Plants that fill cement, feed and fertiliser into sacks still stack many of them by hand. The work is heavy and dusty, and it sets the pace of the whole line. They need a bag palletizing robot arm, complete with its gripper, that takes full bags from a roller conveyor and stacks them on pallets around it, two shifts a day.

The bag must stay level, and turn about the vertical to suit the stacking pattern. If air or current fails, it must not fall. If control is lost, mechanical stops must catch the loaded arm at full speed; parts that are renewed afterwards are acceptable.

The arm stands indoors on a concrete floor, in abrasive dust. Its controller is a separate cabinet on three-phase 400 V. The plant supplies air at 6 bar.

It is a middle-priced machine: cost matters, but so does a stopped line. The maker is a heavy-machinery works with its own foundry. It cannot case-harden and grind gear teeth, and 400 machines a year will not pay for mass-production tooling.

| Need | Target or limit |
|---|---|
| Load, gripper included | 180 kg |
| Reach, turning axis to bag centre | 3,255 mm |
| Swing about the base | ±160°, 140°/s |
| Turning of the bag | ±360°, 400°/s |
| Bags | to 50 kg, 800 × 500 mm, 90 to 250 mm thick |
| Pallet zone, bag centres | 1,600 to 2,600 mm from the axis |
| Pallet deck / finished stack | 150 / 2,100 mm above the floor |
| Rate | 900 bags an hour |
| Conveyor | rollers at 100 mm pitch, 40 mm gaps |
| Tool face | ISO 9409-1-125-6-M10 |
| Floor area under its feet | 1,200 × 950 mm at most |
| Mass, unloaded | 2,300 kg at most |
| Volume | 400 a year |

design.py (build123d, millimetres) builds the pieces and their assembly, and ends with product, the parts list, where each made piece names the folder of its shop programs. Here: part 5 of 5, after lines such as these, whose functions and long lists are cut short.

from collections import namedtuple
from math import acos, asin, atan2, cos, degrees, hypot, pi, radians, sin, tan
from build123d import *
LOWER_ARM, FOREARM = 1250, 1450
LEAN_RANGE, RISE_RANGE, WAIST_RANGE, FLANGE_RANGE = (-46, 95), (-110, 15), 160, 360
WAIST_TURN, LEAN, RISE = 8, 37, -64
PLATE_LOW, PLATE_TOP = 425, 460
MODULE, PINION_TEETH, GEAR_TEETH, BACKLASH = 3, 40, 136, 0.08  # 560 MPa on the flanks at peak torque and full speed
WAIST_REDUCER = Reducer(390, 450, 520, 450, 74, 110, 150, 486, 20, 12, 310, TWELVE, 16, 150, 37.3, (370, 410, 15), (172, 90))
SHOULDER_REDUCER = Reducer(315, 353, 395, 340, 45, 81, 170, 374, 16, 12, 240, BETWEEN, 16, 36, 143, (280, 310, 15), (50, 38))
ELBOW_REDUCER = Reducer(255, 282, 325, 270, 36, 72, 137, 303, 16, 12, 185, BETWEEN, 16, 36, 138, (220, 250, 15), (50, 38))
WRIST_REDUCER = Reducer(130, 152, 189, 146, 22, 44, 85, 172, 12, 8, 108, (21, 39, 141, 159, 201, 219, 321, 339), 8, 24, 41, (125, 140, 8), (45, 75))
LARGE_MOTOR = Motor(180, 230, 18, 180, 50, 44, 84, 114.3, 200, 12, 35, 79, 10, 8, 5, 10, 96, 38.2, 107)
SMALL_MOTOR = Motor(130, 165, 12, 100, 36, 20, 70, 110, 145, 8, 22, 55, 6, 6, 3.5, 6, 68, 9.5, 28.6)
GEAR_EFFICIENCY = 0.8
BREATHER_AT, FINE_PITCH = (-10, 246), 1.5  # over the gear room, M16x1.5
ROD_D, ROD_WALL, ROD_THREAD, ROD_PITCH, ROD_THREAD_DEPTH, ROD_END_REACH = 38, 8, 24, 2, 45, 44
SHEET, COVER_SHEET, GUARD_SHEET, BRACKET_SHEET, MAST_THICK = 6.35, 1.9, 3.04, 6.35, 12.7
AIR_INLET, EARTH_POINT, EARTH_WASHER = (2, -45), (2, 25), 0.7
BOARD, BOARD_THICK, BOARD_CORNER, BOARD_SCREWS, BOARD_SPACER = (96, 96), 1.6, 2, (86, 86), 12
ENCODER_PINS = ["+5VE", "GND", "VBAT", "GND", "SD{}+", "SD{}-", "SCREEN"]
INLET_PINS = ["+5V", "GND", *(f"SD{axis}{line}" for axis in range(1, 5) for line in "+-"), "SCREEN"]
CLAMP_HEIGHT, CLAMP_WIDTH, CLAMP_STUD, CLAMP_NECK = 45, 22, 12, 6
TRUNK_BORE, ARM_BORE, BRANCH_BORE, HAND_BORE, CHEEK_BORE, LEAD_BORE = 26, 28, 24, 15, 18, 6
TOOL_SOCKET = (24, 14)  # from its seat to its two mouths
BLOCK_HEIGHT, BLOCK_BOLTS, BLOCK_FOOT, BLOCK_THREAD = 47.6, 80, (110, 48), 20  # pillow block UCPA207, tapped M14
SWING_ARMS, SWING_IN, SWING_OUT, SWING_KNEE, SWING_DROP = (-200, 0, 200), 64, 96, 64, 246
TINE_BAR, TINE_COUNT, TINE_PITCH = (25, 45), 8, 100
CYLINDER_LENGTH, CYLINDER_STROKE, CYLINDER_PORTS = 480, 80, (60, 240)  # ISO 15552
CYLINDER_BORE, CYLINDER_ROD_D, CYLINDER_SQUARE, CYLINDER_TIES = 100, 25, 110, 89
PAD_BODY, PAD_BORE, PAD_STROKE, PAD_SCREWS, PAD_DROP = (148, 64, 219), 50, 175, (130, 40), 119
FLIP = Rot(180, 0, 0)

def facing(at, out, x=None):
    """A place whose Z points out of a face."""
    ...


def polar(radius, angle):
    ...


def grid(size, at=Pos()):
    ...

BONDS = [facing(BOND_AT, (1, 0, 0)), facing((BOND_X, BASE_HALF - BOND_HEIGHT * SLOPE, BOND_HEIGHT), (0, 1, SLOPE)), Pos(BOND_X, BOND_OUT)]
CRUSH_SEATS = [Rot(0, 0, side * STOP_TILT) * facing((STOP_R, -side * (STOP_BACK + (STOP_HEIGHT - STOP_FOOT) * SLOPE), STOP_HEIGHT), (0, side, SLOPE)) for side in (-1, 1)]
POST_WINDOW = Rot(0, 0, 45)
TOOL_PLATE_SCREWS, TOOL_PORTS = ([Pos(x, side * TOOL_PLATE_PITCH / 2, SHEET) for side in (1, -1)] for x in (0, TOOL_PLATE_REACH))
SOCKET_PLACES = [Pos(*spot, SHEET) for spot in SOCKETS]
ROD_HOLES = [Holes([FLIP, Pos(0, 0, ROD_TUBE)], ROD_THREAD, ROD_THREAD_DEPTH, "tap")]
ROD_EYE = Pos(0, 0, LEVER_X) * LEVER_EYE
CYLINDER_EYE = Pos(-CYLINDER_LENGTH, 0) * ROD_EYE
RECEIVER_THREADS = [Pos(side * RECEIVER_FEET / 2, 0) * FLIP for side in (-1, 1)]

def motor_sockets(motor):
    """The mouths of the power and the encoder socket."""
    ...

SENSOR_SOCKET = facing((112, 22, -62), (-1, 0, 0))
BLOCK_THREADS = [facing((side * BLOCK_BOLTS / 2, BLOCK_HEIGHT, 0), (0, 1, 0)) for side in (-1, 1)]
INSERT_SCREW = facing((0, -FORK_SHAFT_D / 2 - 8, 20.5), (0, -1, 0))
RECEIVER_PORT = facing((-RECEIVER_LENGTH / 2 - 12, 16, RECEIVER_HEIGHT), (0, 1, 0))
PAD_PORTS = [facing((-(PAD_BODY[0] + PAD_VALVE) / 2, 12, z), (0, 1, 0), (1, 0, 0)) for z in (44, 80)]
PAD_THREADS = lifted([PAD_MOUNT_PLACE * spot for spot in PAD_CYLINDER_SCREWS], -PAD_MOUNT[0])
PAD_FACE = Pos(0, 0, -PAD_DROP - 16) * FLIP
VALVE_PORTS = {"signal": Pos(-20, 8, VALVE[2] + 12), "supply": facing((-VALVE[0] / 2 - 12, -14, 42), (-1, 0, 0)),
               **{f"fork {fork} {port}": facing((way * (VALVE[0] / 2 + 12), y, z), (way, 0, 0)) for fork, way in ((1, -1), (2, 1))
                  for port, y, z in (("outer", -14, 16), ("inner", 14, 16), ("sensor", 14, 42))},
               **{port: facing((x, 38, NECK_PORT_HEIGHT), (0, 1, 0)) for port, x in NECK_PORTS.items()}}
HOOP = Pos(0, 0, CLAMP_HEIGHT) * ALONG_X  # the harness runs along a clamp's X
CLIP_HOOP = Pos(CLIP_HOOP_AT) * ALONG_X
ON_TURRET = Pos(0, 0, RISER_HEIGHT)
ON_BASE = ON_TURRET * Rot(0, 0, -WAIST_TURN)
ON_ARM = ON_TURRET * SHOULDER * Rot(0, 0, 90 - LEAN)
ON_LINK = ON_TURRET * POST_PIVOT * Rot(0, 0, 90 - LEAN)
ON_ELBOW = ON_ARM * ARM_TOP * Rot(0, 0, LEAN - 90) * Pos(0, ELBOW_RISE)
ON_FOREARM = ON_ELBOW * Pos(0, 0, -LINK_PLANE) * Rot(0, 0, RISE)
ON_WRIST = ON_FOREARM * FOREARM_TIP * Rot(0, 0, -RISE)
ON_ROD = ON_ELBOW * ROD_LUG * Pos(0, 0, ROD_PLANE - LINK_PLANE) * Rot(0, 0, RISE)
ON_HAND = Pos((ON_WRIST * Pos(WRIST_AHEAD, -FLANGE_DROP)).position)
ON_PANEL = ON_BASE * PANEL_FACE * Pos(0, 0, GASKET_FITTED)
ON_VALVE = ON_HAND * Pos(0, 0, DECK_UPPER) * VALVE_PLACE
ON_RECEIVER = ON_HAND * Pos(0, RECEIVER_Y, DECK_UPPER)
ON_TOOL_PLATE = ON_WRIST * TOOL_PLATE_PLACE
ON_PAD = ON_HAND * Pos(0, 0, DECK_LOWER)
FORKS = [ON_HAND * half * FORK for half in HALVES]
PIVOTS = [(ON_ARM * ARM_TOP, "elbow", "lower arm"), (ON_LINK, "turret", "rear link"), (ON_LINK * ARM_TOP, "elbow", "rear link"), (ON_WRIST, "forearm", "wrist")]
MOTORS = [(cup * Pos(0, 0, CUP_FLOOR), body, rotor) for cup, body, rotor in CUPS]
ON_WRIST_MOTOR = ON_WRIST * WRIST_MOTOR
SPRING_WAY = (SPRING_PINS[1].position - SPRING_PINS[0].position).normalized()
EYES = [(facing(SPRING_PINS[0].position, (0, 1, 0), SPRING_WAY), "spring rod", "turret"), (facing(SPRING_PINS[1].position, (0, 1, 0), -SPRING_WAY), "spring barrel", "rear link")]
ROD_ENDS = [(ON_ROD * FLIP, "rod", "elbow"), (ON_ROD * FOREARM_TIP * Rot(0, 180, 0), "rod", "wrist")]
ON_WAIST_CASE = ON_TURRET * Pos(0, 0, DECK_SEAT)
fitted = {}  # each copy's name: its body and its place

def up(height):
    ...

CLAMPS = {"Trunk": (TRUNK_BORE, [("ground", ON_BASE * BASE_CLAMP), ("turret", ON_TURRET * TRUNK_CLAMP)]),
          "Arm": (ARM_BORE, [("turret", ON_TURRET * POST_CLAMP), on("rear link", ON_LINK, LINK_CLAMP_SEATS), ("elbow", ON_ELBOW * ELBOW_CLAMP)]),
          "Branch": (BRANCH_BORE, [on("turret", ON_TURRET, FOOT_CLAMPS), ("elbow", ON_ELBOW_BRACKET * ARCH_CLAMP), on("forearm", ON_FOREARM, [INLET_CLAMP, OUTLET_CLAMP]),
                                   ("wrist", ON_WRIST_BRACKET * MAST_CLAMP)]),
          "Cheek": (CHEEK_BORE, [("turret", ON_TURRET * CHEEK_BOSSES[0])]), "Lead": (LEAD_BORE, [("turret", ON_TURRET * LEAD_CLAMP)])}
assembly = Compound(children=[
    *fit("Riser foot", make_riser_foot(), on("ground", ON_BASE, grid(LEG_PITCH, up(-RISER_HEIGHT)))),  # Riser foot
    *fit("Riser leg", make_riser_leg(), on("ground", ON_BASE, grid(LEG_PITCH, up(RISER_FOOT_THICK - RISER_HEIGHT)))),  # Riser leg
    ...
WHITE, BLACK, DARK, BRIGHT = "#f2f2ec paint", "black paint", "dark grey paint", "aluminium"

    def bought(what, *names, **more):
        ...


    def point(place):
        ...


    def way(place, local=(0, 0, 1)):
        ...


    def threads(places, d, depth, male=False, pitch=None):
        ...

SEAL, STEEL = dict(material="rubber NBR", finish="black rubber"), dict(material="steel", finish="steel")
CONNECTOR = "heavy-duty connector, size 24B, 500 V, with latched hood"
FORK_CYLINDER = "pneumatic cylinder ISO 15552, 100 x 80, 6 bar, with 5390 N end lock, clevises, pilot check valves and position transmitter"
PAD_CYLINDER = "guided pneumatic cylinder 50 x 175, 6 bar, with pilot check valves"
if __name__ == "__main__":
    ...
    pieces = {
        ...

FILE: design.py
        **bought(CONNECTOR, "Hood gland", material="brass", finish="nickel", grams=110),
        **bought("bulkhead push-in union for 8 mm hose", "Air union", material="brass", finish="nickel", grams=45, threads=threads([Pos()], 16, 16, True, FINE_PITCH)),
        **bought("threaded spacer M3 x 12", "Board spacer", material="brass", finish="brass", threads=threads([up(BOARD_SPACER)], 3, BOARD_SPACER)),
        **bought(f"rubber-lined P-clip DIN 3016, {HAND_BORE} x 20", "Lead clip", material="steel", finish="zinc steel", grams=20),
        **{f"{name} clamp": {"bought": f"rubber-lined cable clamp {size} on an M8 stud", "material": "steel", "finish": "zinc steel", "grams": 80,
                             "threads": threads([up(CLAMP_NECK)], 8, CLAMP_NECK + CLAMP_STUD, True)} for name, (size, _) in CLAMPS.items()},
        **bought("pillow block bearing UCPA207", "Pillow block", material="cast iron", finish=DARK, grams=1150, threads=threads(BLOCK_THREADS, 14, BLOCK_THREAD)),
        **bought("pillow block bearing UCPA207", "Block insert", grams=480, threads=threads([INSERT_SCREW * up(-1.5)], 8, 6.5), **STEEL),
        **bought(FORK_CYLINDER, "Cylinder barrel", material="aluminium", finish=BRIGHT, grams=5200), **bought(FORK_CYLINDER, "Cylinder rod", material="steel", finish="chrome", grams=2200),
        **bought(PAD_CYLINDER, "Pad cylinder", material="aluminium", finish=BRIGHT, grams=3600, threads=threads(PAD_THREADS, 8, 18)),
        **bought(PAD_CYLINDER, "Pad slide", grams=3200, threads=threads(grid(PAD_SCREWS, PAD_FACE), 6, 12), **STEEL),
        **bought("valve block with three 5/2 solenoid valves 24 V 1 W, a non-return valve at its inlet, a pressure switch with 2.5 s off-delay and two sensor inputs", "Valve block",
                 material="aluminium", finish="black plastic", grams=900),
        **bought("air receiver 1.5 l, 16 bar, with elbow fitting", "Air receiver", material="steel", finish=BLACK, grams=1100, threads=threads(RECEIVER_THREADS, 8, 17)),
    }

    pieces["Levelling rod"]["threads"] = threads(ROD_HOLES[0].places, ROD_THREAD, ROD_THREAD_DEPTH, pitch=ROD_PITCH)

    def every(name, *numbers):
        return [f"{name}-{n}" for n in numbers] or [copy for copy in fitted if copy.rpartition("-")[0] == name]

    def pairs(name, others, how):
        return [[copy, other, how] for copy, other in zip(every(name), others)]

    def nearest(copy, name, count, along=0):
        middle = (fitted[copy][1] * up(along)).position
        return sorted(every(name), key=lambda other: (fitted[other][1].position - middle).length)[:count]

    LUGS = [lug for lug in ("Elbow housing-1", "Turret-1", "Elbow housing-1", "Forearm-1") for _ in range(2)]
    joins = [
        *pairs("Riser leg", every("Riser foot"), "weld"), *pairs("Riser leg", ["Riser top-1"] * 4, "weld"),  # MAG fillet welds
        *([rail, leg, "weld"] for rail in every("Long rail") + every("Short rail") for leg in nearest(rail, "Riser leg", 2, 300)),
        *pairs("Taper cup", LUGS, "press"), *pairs("Pivot seal", LUGS, "press"),
        *pairs("Cup seal", every("Motor cup"), "press"), ["Wrist seal-1", "Wrist-1", "press"], ["Tube seal-1", "Turret-1", "press"],
        ["Sleeve bearing inner-1", "Waist input sleeve-1", "press"], ["Dust plug-1", "Cable tube-1", "press"], ["Pad facing-1", "Top pad-1", "glue"],
        *pairs("Crush cap", every("Crush cup"), "press"), *pairs("Buffer", every("Stop cup"), "press"),
        ["Base dowel-1", "Riser top-1", "press"], ["Diamond pin-1", "Riser top-1", "press"],
        *(join for name in ("Eye bearing outer", "Eye seal", "Inner eye seal") for join in pairs(name, ["Spring foot-1", "Spring head-1"], "press")),
        *([f"{name} {pin}-1", seat, "press"] for name, seat in (("Turret", "Waist housing-1"), ("Lever", "Wrist-1"), ("Hand", "Tool flange-1")) for pin in ("dowel", "diamond pin")),
        *pairs("Swing arm", sorted(every("Fork shaft") * len(SWING_ARMS)), "clamp"), *pairs("Fork lever", every("Fork shaft"), "clamp"),
        *pairs("Clevis bush", every("Fork lever") + sorted(every("Cylinder lug") * 2), "press"),
        *pairs("Eye circlip", ["Spring foot-1", "Spring head-1"], "snap"),
    ]

    def hinge(name, fixed, moving, place, axis=None, span=None):
        return {"name": name, "type": "hinge", "on": fixed, "moves": moving, "at": point(place), "axis": axis or way(place), **({"range": span} if span else {})}

    def slide(name, fixed, moving, place, axis, span):
        return {**hinge(name, fixed, moving, place, axis, span), "type": "slide"}

    LEFT, RIGHT = [0, -1, 0], [0, 1, 0]
    # The controller keeps 25 degrees between lower arm and forearm, so each runs its whole range once the other has moved out
    LEAN_SPAN, RISE_SPAN = [end - LEAN for end in LEAN_RANGE], [end - RISE for end in RISE_RANGE]
    joints = [
        hinge("waist", "ground", "turret", ON_WAIST_CASE, span=[-WAIST_RANGE - WAIST_TURN, WAIST_RANGE - WAIST_TURN]),
        {**hinge("shoulder", "turret", "lower arm", ON_ARM, LEFT, LEAN_SPAN), "after": {"elbow": -RISE}},
        hinge("arm top pivot", "lower arm", "elbow", PIVOTS[0][0], RIGHT),
        hinge("post pivot", "turret", "rear link", ON_LINK, LEFT),
        {**hinge("elbow", "elbow", "forearm", ON_FOREARM, RIGHT, RISE_SPAN), "after": {"shoulder": 55 - LEAN}},
        hinge("wrist pivot", "forearm", "wrist", ON_WRIST, LEFT),
        hinge("rod pivot", "elbow", "rod", ON_ROD, RIGHT),
        hinge("flange", "wrist", "hand", ON_HAND, span=[-FLANGE_RANGE, FLANGE_RANGE]),
        hinge("spring pivot", "turret", "spring rod", EYES[0][0], LEFT),
        slide("spring stroke", "spring rod", "spring barrel", EYES[0][0], list(SPRING_WAY), [-150, 30]),
        hinge("centre gear", "turret", "centre gear", ON_TURRET * up(PLATE_LOW)),
        *(hinge(rotor, body, rotor, place) for place, body, rotor in [*MOTORS, (ON_WRIST_MOTOR, "wrist", "wrist rotor")]),
        *(joint for k, fork in enumerate(FORKS, 1) for joint in (
            hinge(f"fork {k}", "hand", f"fork {k}", fork), hinge(f"cylinder pivot {k}", "hand", f"cylinder {k}", fork * CYLINDER_EYE),
            slide(f"fork cylinder {k}", f"cylinder {k}", f"piston {k}", fork * CYLINDER_EYE, way(fork, (-1, 0, 0)), [0, CYLINDER_STROKE]))),
        slide("top pad", "hand", "pad", ON_PAD, [0, 0, -1], [0, PAD_STROKE]),
    ]
    loops = [{"between": [first, second], "at": point(place), "axis": way(place)} for first, second, place in (
        ("rear link", "elbow", PIVOTS[2][0]), ("rod", "wrist", ROD_ENDS[1][0]), ("spring barrel", "rear link", EYES[1][0]),
        *((f"piston {k}", f"fork {k}", fork * ROD_EYE) for k, fork in enumerate(FORKS, 1)))]
    couples = [
        {"follows": "centre gear", "drive": "waist", "ratio": -WAIST_REDUCER.ratio, "between": ["Waist input sleeve-1", "Waist carrier-1"], "unit": True},
        {"follows": "waist rotor", "drive": "centre gear", "ratio": -GEAR_TEETH / PINION_TEETH, "between": ["Waist pinion-1", "Centre gear-1"]},
        {"follows": "shoulder rotor", "drive": "shoulder", "ratio": -SHOULDER_REDUCER.ratio, "between": ["Shoulder input gear-1", "Shoulder case-1"], "unit": True},
        {"follows": "elbow rotor", "drive": "elbow", "ratio": -ELBOW_REDUCER.ratio, "between": ["Elbow input gear-1", "Elbow case-1"], "unit": True},
        {"follows": "wrist rotor", "drive": "flange", "ratio": WRIST_REDUCER.ratio, "between": ["Wrist input gear-1", "Wrist carrier-1"], "unit": True},
    ]

    def servo(joint, size, number, motor, ratio, speed):
        return {"joint": joint, "by": [f"{size} stator-{number}", f"{size} rotor-{number}"], "speed": speed, "brake": True,
                "rated": int(motor.rated * ratio * GEAR_EFFICIENCY), "peak": int(motor.peak * ratio * GEAR_EFFICIENCY)}

    # The 180 kg include the gripper. Held at full reach they ask 3,900 N m of the elbow and 7,600 of the shoulder; the gas spring leaves its drive 3,400 at most
    # A 50 kg bag swung at 2 g pries a fork with up to 400 N m: the air alone holds 590 at 6 bar and 490 at 5; the lock, a catch only, 670.
    # Along the tines the bag pulls with 970 N, and the top pad holds 1,400 on the air that its check valves shut in
    drives = [servo("waist", "Large", 1, LARGE_MOTOR, WAIST_REDUCER.ratio * GEAR_TEETH / PINION_TEETH, 140), servo("shoulder", "Large", 2, LARGE_MOTOR, SHOULDER_REDUCER.ratio, 125),
              servo("elbow", "Large", 3, LARGE_MOTOR, ELBOW_REDUCER.ratio, 130), servo("flange", "Small", 1, SMALL_MOTOR, WRIST_REDUCER.ratio, 400),
              *({"joint": f"fork cylinder {k}", "by": [f"Cylinder barrel-{k}", f"Cylinder rod-{k}"], "rated": 4410, "peak": 4710, "speed": 200} for k in (1, 2)),  # pull and push at 6 bar
              {"joint": "top pad", "by": ["Pad cylinder-1", "Pad slide-1"], "rated": 990, "peak": 1170, "speed": 300}]

    # Order of assembly
    def put(name, *numbers, side=1, travel=None):
        """Steps that bring copies in along their own Z; those that lie alike go in together."""
        size = pieces[name].get("bought", "")
        travel = travel or (int(size.rpartition("x")[2]) + 8 if size.startswith(("ISO4762", "ISO7380", "ISO4026", "ISO2338")) else 40)
        alike = {}
        for copy in every(name, *numbers):
            alike.setdefault(tuple(way(fitted[copy][1], (0, 0, side))), []).append(copy)
        return [bring(copies, list(direction), travel) for direction, copies in alike.items()]

    def bring(copies, direction, travel):
        return {"put": [copies] if isinstance(copies, str) else copies, "from": direction, "travel": travel}

    def bench(name, first, *steps):
        return {"group": name, "steps": [{"put": [first] if isinstance(first, str) else first}, *steps]}

    def motor_unit(size, k):
        return [*(f"{size} {part}-{k}" for part in ("stator", "rotor", "brake", "encoder")), *every(f"{size} motor bearing", 2 * k - 1, 2 * k)]

    def reducer_unit(joint, *face_rings):
        parts = [copy for part in ("carrier", "case", "main bearing", "output seal", "input sleeve") for copy in every(f"{joint} {part}")]
        return bench(f"{joint} reducer", parts, *put(f"{joint} O-ring", travel=110), *(bring(copy, way(fitted[copy][1], (0, 0, -1)), 40) for copy in face_rings))

    def clamp_unit(copy):
        return bench(copy, copy, bring(nearest(copy, "Clamp nut", 1), way(fitted[copy][1], (0, 0, -1)), 24))

    def clamped(*copies):
        return [step for copy in copies for step in (clamp_unit(copy), bring(f"@{copy}", way(fitted[copy][1]), 16))]

    def motor_in_cup(k, *more):
        place, four = MOTORS[k - 1][0], range(4 * k - 3, 4 * k + 1)
        return [bench(f"motor {k}", motor_unit("Large", k), *put("Large key", k), *put("Motor cup", k, side=-1, travel=150), *put("Motor screw", *four),
                      *put("Cup seal", k, side=-1, travel=60), *put("Cup O-ring", k, side=-1), *more),
                bring(f"@motor {k}", way(place), 330), *put("Cup screw", *four, travel=280)]

    def lug_bearings(k):
        first, second = (bring([f"Taper cup-{n}", f"Taper cone-{n}"], way(fitted[f"Taper cup-{n}"][1]), 50) for n in (2 * k, 2 * k - 1))
        return [first, *put("Pivot spacer", k, travel=80), second, *put("Pivot seal", 2 * k - 1, 2 * k)]

    def stop_cups(*numbers):
        return [*put("Stop cup", *numbers), *put("Stop screw", *(n + len(CRUSH_SEATS) for n in numbers), travel=42), *put("Buffer", *numbers)]

    def pinned(k):
        return [*put("Pivot pin", k, side=-1, travel=200), *put("Pivot shim", k), *put("Pivot cap", k, travel=70), *put("Pivot screw", k)]

    def fork_unit(k):
        def own(count):
            return range(count * (k - 1) + 1, count * k + 1)

        along = way(FORKS[k - 1])
        return [bench(f"lever {k}", f"Fork lever-{k}", *put("Clevis bush", k)),
                bench(f"fork {k}", f"Fork shaft-{k}", *put("Arm key", *own(2)), *put("Lever key", k), *(bring(arm, along, 580) for arm in every("Swing arm", *own(3))),
                      bring(f"@lever {k}", along, 140), *put("Hub screw", *own(5)), bring(f"Tine bar-{k}", way(FORKS[k - 1], (1, 0, 0)), 30), *put("Bar screw", *own(6)),
                      *put("Tine", *own(TINE_COUNT), side=-1, travel=55), *put("Tine screw", *own(TINE_COUNT)), *put("Side pad", k), *put("Side pad screw", *own(6)),
                      *(bring([f"Pillow block-{n}", f"Block insert-{n}"], way(FORKS[k - 1], (0, 0, side)), 60) for n, side in zip(own(2), (-1, 1))),
                      *put("Insert screw", *own(2))),
                bring(f"@fork {k}", BELOW, 160), *put("Block washer", *own(4)), *put("Block screw", *own(4)),
                bring([f"Cylinder barrel-{k}", f"Cylinder rod-{k}"], ABOVE, 60),
                *put("Cylinder pin", k, travel=125), *put("Clevis pin", k, travel=55), bring(every("Clevis clip", k, k + 2), ABOVE, 25)]

    def eye_unit(k, eye):
        return bench(f"eye {k}", eye, bring([f"Eye bearing outer-{k}", f"Eye bearing inner-{k}"], RIGHT, 60), *put("Eye circlip", k), *put("Inner eye seal", k),
                     *put("Eye seal", k), *put("Grease nipple", k), *put("Spring pin", k, side=-1, travel=190), *put("Spring spacer", k, travel=140))

    ABOVE, BELOW, ALONG_ROD = [0, 0, 1], [0, 0, -1], way(ON_ROD, (1, 0, 0))
    order = [
        {"put": every("Riser foot")}, bring(every("Riser leg"), ABOVE, 50), bring(every("Long rail", 1, 2) + every("Short rail", 1, 2), ABOVE, 650),
        bring(every("Long rail", 3, 4) + every("Short rail", 3, 4), ABOVE, 120), *put("Riser top"), *put("Base dowel"), *put("Diamond pin"),
        bench("base", "Base-1", *clamped("Trunk clamp-1")), bring("@base", ABOVE, 100), *put("Base washer"), *put("Base bolt"), *put("Earth bond washer"), *put("Earth bond screw"),
        *put("Crush cup"), *put("Stop screw", 1, 2, travel=90), *put("Crush cap"),
        *put("Cable tube"), *put("Dust plug", travel=240), reducer_unit("Waist", "Carrier O-ring-1", "Inner face O-ring-1", "Outer face O-ring-1"),
        bring("@Waist reducer", ABOVE, 320), *put("Waist carrier screw"), *put("Flange O-ring", travel=200),
        bring("Waist housing-1", ABOVE, 320), *put("Waist case washer"), *put("Waist case screw"), *put("Turret dowel"), *put("Turret diamond pin"),
        *put("Centre gear", travel=150), *put("Gear screw"), bring(["Sleeve bearing inner-1", "Sleeve bearing outer-1"], ABOVE, 60),
        bench("turret", "Turret-1", *put("Tube seal", side=-1, travel=50), *put("Breather"), *lug_bearings(2), *stop_cups(1, 2),
              clamp_unit("Trunk clamp-2"), {"put": ["@Trunk clamp-2"], "path": [[0, 0, 16], way(POST_WINDOW, (200, 0, 0))]}),
        bring("@turret", ABOVE, 100), *put("Turret bolt"),  # on liquid gasket
        *motor_in_cup(1, *put("Waist pinion", side=-1, travel=90), *put("Pinion washer", travel=70), *put("Pinion screw", travel=90)),
        reducer_unit("Shoulder", "Carrier O-ring-2"), bench("lower arm", "Lower arm-1", bring("@Shoulder reducer", LEFT, 180), *put("Shoulder case screw")),
        bring("@lower arm", RIGHT, 120), *put("Shoulder carrier screw"),
        *motor_in_cup(2, *put("Shoulder input gear", side=-1, travel=90), *put("Draw screw", 1, travel=200)),
        bench("elbow", "Elbow housing-1", *lug_bearings(1), *lug_bearings(3)), bring("@elbow", ABOVE, 200), *pinned(1),
        bring("Rear link-1", way(ON_LINK, (0, 1, 0)), 250), *pinned(2), *pinned(3),
        reducer_unit("Elbow", "Carrier O-ring-3"),
        bench("forearm", "Forearm-1", bring("@Elbow reducer", RIGHT, 150), *put("Elbow case screw"), *lug_bearings(4), *stop_cups(3, 4)),
        bring("@forearm", LEFT, 120), *put("Elbow carrier screw"),
        *motor_in_cup(3, *put("Elbow input gear", side=-1, travel=90), *put("Draw screw", 2, travel=200)),
        bench("wrist motor", motor_unit("Small", 1), *put("Small key"), *put("Wrist input gear", side=-1, travel=60), *put("Wrist draw screw", travel=120)),
        reducer_unit("Wrist", "Port O-ring-1"),
        bench("wrist", "Wrist-1", bring("@Wrist reducer", BELOW, 180), *put("Wrist case screw"), *put("Wrist seal"), bring("@wrist motor", ABOVE, 320),
              *put("Wrist motor screw"), *put("Tool flange", side=-1), *put("Flange screw"), *put("Lever dowel"), *put("Lever diamond pin"),
              *put("Wrist lever"), *put("Lever screw")),
        bring("@wrist", BELOW, 200), *pinned(4),
        *(bench(f"rod end {k}", [f"Rod end-{k}", f"Rod ball-{k}"], *put("Rod nut", k, travel=60), *put("Rod pin", k, side=-1, travel=80), *put("Rod spacer", k, travel=60)) for k in (1, 2)),
        bench("rod", "Levelling rod-1", bring("@rod end 1", [-v for v in ALONG_ROD], 50), bring("@rod end 2", ALONG_ROD, 50)),
        bring("@rod", RIGHT, 60), *put("Rod screw"),
        eye_unit(1, "Spring foot-1"), eye_unit(2, "Spring head-1"),
        bench("gas spring", ["Gas spring barrel-1", "Gas spring rod-1", "Gas spring bellows-1", *every("Bellows band"), "Charge valve-1"],
              bring("@eye 1", list(-SPRING_WAY), 40), bring("@eye 2", list(SPRING_WAY), 40)),
        bring("@gas spring", LEFT, 85), *put("Spring screw"),  # it goes on empty, and is then charged
        *put("Grease plug"), *put("Port plug"), *put("Access cover"), *put("Cover screw"),
        *put("Elbow bracket"), *put("Wrist bracket", side=-1), *put("Bracket screw"), *put("Mast screw"),
        *clamped(*every("Arm clamp"), *every("Branch clamp"), "Cheek clamp-1", "Lead clamp-1"), *put("Lead clip", 1), *put("Clip screw", 1),
        bench("tool plate", "Tool plate-1", *put("Tool socket"), *put("Air union", 2), *put("Union nut", 2, 3)), bring("@tool plate", ABOVE, 30), *put("Tool plate screw"),
        *put("Harness guard"), *put("Inlet strap"), *put("Guard screw"),
        *put("Lead spool", side=-1, travel=60), *put("Spool screw"), *put("Hand dowel"), *put("Hand diamond pin"),
        bench("hand plate", "Hand plate-1", *put("Cable tray"), *put("Tray sleeve"), *put("Tray screw"), *put("Lead clip", 2), *put("Clip screw", 2), *put("Clip nut")),
        bring("@hand plate", BELOW, 100), *put("Hand screw"),
        *(bench(f"lug {k}", f"Cylinder lug-{k}", *put("Clevis bush", 2 * k + 1, 2 * k + 2)) for k in (1, 2)),
        bench("gripper", "Hand deck-1", *put("Hand spacer"), *put("Spacer screw"), bring("@lug 1", ABOVE, 30), bring("@lug 2", ABOVE, 30), *put("Lug screw"), *put("Air receiver"),
              bench("pad", ["Pad cylinder-1", "Pad slide-1"], bring("Pad mount-1", RIGHT, 30), *put("Pad cylinder screw")), bring("@pad", BELOW, 100),
              *put("Deck screw"), *put("Top pad"), *put("Top pad screw"), *put("Pad facing"),
              *put("Valve block"), *put("Valve screw"), *fork_unit(1), *fork_unit(2)),
        bring("@gripper", BELOW, 60),
        *({"put": every("Neck screw", *numbers), "path": [[0, 0, 90], [0, side * 200, 0]]} for numbers, side in ((range(1, 5), 1), (range(5, 9), -1))),
        bench("battery", "Battery cover-1", *put("Board spacer"), *put("Board screw", 1, 2, 3, 4), *put("Encoder board"), *put("Board screw", 5, 6, 7, 8)),
        bench("panel", "Connector panel-1", *put("Socket"), *put("Socket screw"), *put("Air union", 1), *put("Union nut", 1), *put("Earth lock washer"), *put("Earth screw"),
              *put("Cover gasket"), bring("@battery", way(ON_PANEL), 60), *put("Battery cover screw")),
        *put("Panel gasket"), bring("@panel", way(ON_PANEL), 60), *put("Panel screw"),
        *(bring([f"Hood-{k}", f"Hood gland-{k}", *every("Hood latch", 2 * k - 1, 2 * k)], way(ON_PANEL), 40) for k in (1, 2)),
    ]

    # The controller stands in its own cabinet, and everything ends at the base's panel:
    # - motor power, 400 V from four amplifiers: 22 A to each large motor (1.74 N m/A, 314 V induced at full speed), 6 A to the wrist's, and three times that
    #   for a second; Socket-1, with three modules of 4 x 40 A and two of 6 x 16 A, to each motor's power plug, in conduit wherever it leaves the castings
    # - brakes, 24 V from four brake outputs, 1.2 A each, on the same plugs; the cabinet's stop circuit cuts amplifiers and outputs, and the brakes close
    # - encoders, 5 V, 0.5 A in all: Socket-2 to the encoder board, which fuses it and adds 3.6 V from its cells; screened twisted pairs to each motor.
    #   The screens' drain wires meet on the board, which earths them to the panel and passes them on to the cabinet
    # - gripper, 24 V, 0.2 A: three valve outputs, and inputs for the pressure switch and both forks' positions; air at 6 bar. Both run from the panel to the
    #   wrist's tool plate, and the tool lead, which unplugs at each end, takes them to the valve block. The valves spring to forks shut and pad down, and check
    #   valves shut the air in, so the bag stays held when current or air fails. The pressure switch rides out the dip of each stroke,
    #   and stops the robot after 2.5 s under 5 bar
    # - protective earth: from Socket-1's two terminals to a screw in the base and one in the panel, and a strap from base to riser; each motor has its own core
    def end(copy, by, place, **more):
        return {"on": copy, "by": by, "at": point(place), "out": way(place), **more}

    def bond(k, out):
        place = ON_BASE * BONDS[k - 1]
        return {"on": f"Earth bond screw-{k}", "by": "ring M8", "at": point(place), "out": out, "row": way(place)}

    def spots(frame, *places):
        return [point(frame * Pos(*place)) for place in places]

    def sleeved(*via):
        return {"via": list(via), "cover": "braid"}

    def conduit(size, *via):
        return {"via": list(via), "cover": f"conduit {size}"}

    def cores(nets, first, amps):
        return [[net, str(first + k), str(k + 1), "bare" if net == "SCREEN" else COLOURS[k], amps if k < 2 else 0.05] for k, net in enumerate(nets)]

    def hose(d, start, finish):
        return {"kind": f"black PU hose {d}", "d": d, "from": start, "to": finish}

    INSIDE = [ON_PANEL * socket * up(-18) * FLIP for socket in SOCKET_PLACES]
    TOOL_SIGNAL, TOOL_AIR = (ON_TOOL_PLATE * port for port in TOOL_PORTS)
    ends = {"power": end("Connector panel-1", "heavy-duty 26", INSIDE[0], drawn="Socket-1", row=ABOVE, amps=40, fitted_in_place=True, keyed="coding pins"),
            "signal": end("Connector panel-1", "heavy-duty 24", INSIDE[1], drawn="Socket-2", row=ABOVE, amps=16, fitted_in_place=True, keyed="coding pins"),
            "air": end("Air union-1", "fitting", ON_PANEL * Pos(*AIR_INLET, -20) * FLIP),
            "earth": {"on": "Earth screw-1", "by": "ring M6", "at": point(ON_PANEL * Pos(*EARTH_POINT)), "out": BELOW, "row": way(ON_PANEL, (0, 0, -1))},
            "frame": bond(1, BELOW), "inlet": {"board": "Encoder board-1", "ref": "J1"},
            "tool": end("Tool socket-1", "M12 8", TOOL_SIGNAL * up(TOOL_SOCKET[1]), keyed="numbered sleeves"), "tool air": end("Air union-2", "fitting", TOOL_AIR * up(22))}
    wires = [["PE", "power.25", "frame.1", "6 mm2 green-yellow"], ["PE", "power.26", "earth.1", "6 mm2 green-yellow"]]
    COLOURS = ["red", "black", "orange", "brown", "blue", "violet", "white", "grey", "yellow", "green"]
    GRIPPER_NETS = ["+24V", "0V", "FORK1", "FORK2", "PAD", "AIR OK", "FORK1 AT", "FORK2 AT"]
    cables = [hose(8, "air", "tool air"),
              {"kind": "10x0.25 screened twisted-pair cable", "from": "signal", "to": "inlet", "cores": cores(INLET_PINS, 1, 0.5)},
              {"kind": "8x0.14 screened robot cable", "from": "signal", "to": "tool", "cores": cores(GRIPPER_NETS, 13, 0.2)}]
    for axis, (place, motor) in enumerate([*((m[0], LARGE_MOTOR) for m in MOTORS), (ON_WRIST_MOTOR, SMALL_MOTOR)], 1):
        if motor is LARGE_MOTOR:
            stator, plug, pins, size, amps, contacts = f"Large stator-{axis}", "M40 6", "U V W PE + -", 6, 22, [*range(4 * axis - 3, 4 * axis + 1), 17 + 2 * axis, 18 + 2 * axis]
        else:
            stator, plug, pins, size, amps, contacts = "Small stator-1", "M17 6", "1 2 3 PE 4 5", 1.5, 6, range(13, 19)
        ends |= {f"motor{axis}": end(stator, plug, place * motor_sockets(motor)[0]), f"encoder{axis}": end(stator, "M12 8", place * motor_sockets(motor)[1]),
                 f"board{axis}": {"board": "Encoder board-1", "ref": f"J{axis + 1}", "keyed": "numbered sleeves"}}
        leads = [*((phase, size, colour, amps) for phase, colour in zip("UVW", ("brown", "black", "grey"))), ("PE", size, "green-yellow", 0),
                 ("BRAKE+", 0.5, "red", 1.2), ("BRAKE-", 0.5, "blue", 1.2)]
        wires += [[net if net == "PE" else f"{net}{axis}", f"power.{contact}", f"motor{axis}.{pin}", f"{mm2} mm2 PTFE flex 600 V {colour}", load]
                  for contact, pin, (net, mm2, colour, load) in zip(contacts, pins.split(), leads)]
        cables.append({"kind": "6x0.14 screened twisted-pair robot cable", "from": f"board{axis}", "to": f"encoder{axis}",
                       "cores": cores([net.format(axis) for net in ENCODER_PINS], 1, 0.12)})

    def holds(*kinds):
        return {f"{kind.lower()}{copy[-1]}": {"by": copy, "at": point(fitted[copy][1] * HOOP), "along": way(fitted[copy][1] * HOOP)} for kind in kinds for copy in every(f"{kind} clamp")}

    runs = [
        ["power", 140, "earth"], ["power", 260, "frame"], ["signal", 290, "inlet"], sleeved("power", 300, "trunk1"), ["signal", 282, "trunk1"], ["air", 278, "trunk1"],
        *([f"board{axis}", 400, "trunk1"] for axis in range(1, 5)),  # slack to draw the board out and change its cells
        sleeved("trunk1", 690, *spots(ON_TURRET, (40, -5, 115), (0, 0, 200), (0, 0, 450), (30, 30, 535)), "trunk2"),  # loose wires, to twist in the cable tube
        conduit(18, "trunk2", 335, *spots(ON_TURRET, (185, 170, 535), (245, 150, 515), (256, 80, 502)), "branch1"),
        conduit(11, "branch1", 345, *spots(ON_TURRET, (220, -85, 496), (150, -85, 540), (100, -75, 575)), "motor1"),
        ["branch1", 375, *spots(ON_TURRET, (228, -70, 520), (170, -50, 660)), "lead1", 255, *spots(ON_TURRET, (10, -55, 680), (60, -95, 640)), "encoder1"],
        conduit(13, "branch1", 645, *spots(ON_TURRET, (215, -102, 484), (70, -115, 500), (-60, -125, 562), (-170, -150, 556)), "cheek1"),
        conduit(11, "cheek1", 190, "motor2"), ["cheek1", 230, "encoder2"],
        conduit(21, "trunk2", 305, *spots(ON_TURRET, (170, 185, 565), (170, 240, 620)), "arm1"),
        conduit(21, "arm1", 700, *spots(ON_LINK, (0, 0, 165)), "arm2", 312, "arm3", 303, "arm4", 560, *spots(ON_LINK, (LOWER_ARM, 20, 165)), "arm5"),
        conduit(11, "arm5", 465, *spots(ON_ELBOW, (-100, 170, 150), (50, 215, 115)), "motor3"), ["arm5", 435, *spots(ON_ELBOW, (-100, 150, 170), (60, 150, 160)), "encoder3"],
        conduit(17, "arm5", 325, "branch2", 770, *spots(ON_ELBOW, (-88, 400, -55), (-60, 340, -225), (10, 140, -320)), "branch3", 1110,
                *spots(ON_FOREARM, (190, 135, -198), (305, 150, -135), (420, 130, -92), (650, 125, -52), (800, 115, -36), (900, 140, -33), (1000, 172, -33)), "branch4",
                830, *spots(ON_WRIST, (30, 260, -90), (110, 240, -230), (240, 290, -160)), "branch5"),
        conduit(7, "branch5", 145, "motor4"), ["branch5", 175, "encoder4"],
        ["branch5", 215, "tool"], ["branch5", 245, "tool air"],
    ]
    # The lead winds clockwise round the spool, turns back in a U, and follows the tray's wall: (radius, angle, height)
    ROLLING_LOOP = [(126, 140, 56), (126, 95, 38), (126, 45, 22), *((126, angle, 16) for angle in (0, -40, -80, -115)), (130, -140, 16), (192, -165, 16),
                    *((262, angle, 16) for angle in range(-145, 20, 26))]
    tool_lead = {"name": "Tool lead", "after": "Neck screw-8",
                 "holds": {name: {"by": copy, "at": point(fitted[copy][1] * CLIP_HOOP), "along": way(fitted[copy][1] * CLIP_HOOP)} for name, copy in zip(("drum", "tray"), every("Lead clip"))},
                 "ends": {"plug": end("Tool socket-1", "M12 8", TOOL_SIGNAL * up(-TOOL_SOCKET[0]) * FLIP), "air": end("Air union-2", "fitting", TOOL_AIR * up(-SHEET - 20) * FLIP),
                          "valves": end("Valve block-1", "M12 8", ON_VALVE * VALVE_PORTS["signal"], exit=way(ON_HAND, (1, 0, 0))),
                          "supply": end("Valve block-1", "fitting", ON_VALVE * VALVE_PORTS["supply"])},
                 "runs": [["plug", 155, "drum"], ["air", 170, "drum"], sleeved("drum", 1720, *spots(ON_HAND, *((*polar(r, a), z) for r, a, z in ROLLING_LOOP)), "tray"),
                          ["tray", 240, "valves"], ["tray", 240, "supply"]],
                 "cables": [hose(8, "air", "supply"), {"kind": "8x0.14 screened robot cable", "from": "plug", "to": "valves", "cores": cores(GRIPPER_NETS, 1, 0.2)}]}

    def gripper_hose(port, cylinder, place, length, *via):
        return {"name": f"Hose {port}", "after": "Clevis clip-4", "cables": [hose(6 if port.startswith("pad") else 8, "valve", "cylinder")],
                "runs": [["valve", length, *spots(ON_HAND, *via), "cylinder"]],
                "ends": {"valve": end("Valve block-1", "fitting", ON_VALVE * VALVE_PORTS[port]), "cylinder": end(cylinder, "fitting", place)}}

    def check_valve(k, which, out):
        """The fitting on a fork cylinder's rear or front check valve, turned to the given way."""
        mouth = Vector(CYLINDER_PORTS[which] + 12 * out[0], 0, -CYLINDER_SQUARE / 2 - 9 + 9 * out[2])
        return f"Cylinder barrel-{k}", FORKS[k - 1] * CYLINDER_EYE * facing(mouth, out)

    def sensor_lead(k, length, *via):
        leads = [[net, pin, pin, colour, 0.03] for net, pin, colour in (("+24V", "1", "brown"), ("0V", "3", "blue"), (f"FORK{k} AT", "4", "black"))]
        return {"name": f"Sensor lead {k}", "after": "Clevis clip-4", "cables": [{"kind": "3x0.14 robot cable", "from": "valve", "to": "sensor", "cores": leads}],
                "runs": [["valve", length, *spots(ON_HAND, *via), "sensor"]],
                "ends": {"valve": end("Valve block-1", "M8 4", ON_VALVE * VALVE_PORTS[f"fork {k} sensor"]),
                         "sensor": end(f"Cylinder barrel-{k}", "M8 4", FORKS[k - 1] * CYLINDER_EYE * SENSOR_SOCKET)}}

    harnesses = [{"name": "Arm harness", "after": "Guard screw-5", "ends": ends, "holds": holds("Trunk", "Arm", "Branch", "Cheek", "Lead"), "runs": runs, "wires": wires, "cables": cables},
                 tool_lead,
                 {"name": "Riser earth strap", "after": "Earth bond screw-3", "ends": {"base": bond(2, BELOW), "riser": bond(3, way(ON_BASE, (0, -1, 0)))},
                  "runs": [["base", 110, "riser"]], "wires": [["PE", "base.1", "riser.1", "10 mm2 flex green-yellow"]]},
                 gripper_hose("fork 1 inner", *check_valve(1, 1, (1, 0, 0)), 300, (130, 188, -104), (180, 120, -80)),
                 gripper_hose("fork 1 outer", *check_valve(1, 0, (1, 0, 0)), 520, (140, 215, -114), (180, 130, -114), (178, -20, -100)),
                 gripper_hose("fork 2 inner", *check_valve(2, 1, (-1, 0, 0)), 260, (-150, 184, -110), (-182, 120, -96)),
                 gripper_hose("fork 2 outer", *check_valve(2, 0, (0, 0, -1)), 125),
                 gripper_hose("receiver", "Air receiver-1", ON_RECEIVER * RECEIVER_PORT, 280, (-42, 135, -80), (-110, 60, -78)),
                 gripper_hose("pad 1", "Pad cylinder-1", ON_PAD * PAD_PORTS[0], 185, (-20, 135, -80), (-66, 62, -94)),
                 gripper_hose("pad 2", "Pad cylinder-1", ON_PAD * PAD_PORTS[1], 195, (2, 135, -80), (-58, 62, -66)),
                 sensor_lead(1, 565, (120, 180, -60), (165, 120, -45), (160, -130, -30), (160, -215, -25)), sensor_lead(2, 105)]

    product = {
        "name": "Bag palletizing robot, four axes, 180 kg",
        "yearly": 400,
        "pieces": pieces,
        "bodies": {body: [copy for copy in fitted if fitted[copy][0] == body] for body in dict.fromkeys(body for body, _ in fitted.values())},
        "joins": joins, "joints": joints, "loops": loops, "couples": couples, "drives": drives,
        "tools": [{"on": "Tool flange-1", "at": point(ON_HAND), "payload_kg": 180}],
        "order": order,
        "harnesses": harnesses,
        "stands": False, "mounted": every("Riser foot"),
        "show": [{"move": {"top pad": 120}, "seconds": 0.4},
                 {"move": {"shoulder": -32, "elbow": 52}, "seconds": 1.1},
                 {"move": {"waist": 85, "flange": 90, "shoulder": -12}, "seconds": 1.2},
                 {"move": {"shoulder": 18, "elbow": 8}, "seconds": 0.9},
                 {"move": {"fork cylinder 1": CYLINDER_STROKE, "fork cylinder 2": CYLINDER_STROKE, "top pad": PAD_STROKE}, "seconds": 0.5},
                 {"move": {"shoulder": -20, "elbow": 40, "top pad": 0}, "seconds": 0.8},
                 {"move": {"waist": 0, "flange": 0}, "seconds": 1},
                 {"move": {"shoulder": 0, "elbow": 0}, "seconds": 0.8},
                 {"move": {"fork cylinder 1": 0, "fork cylinder 2": 0}, "seconds": 0.4}],
        "spec": {"grams": 1600000 + 320000 + 110000,  # the arm, with estimates for riser and gripper
                 "mates": [["Tool flange-1", "PCD 125"]]},
    }
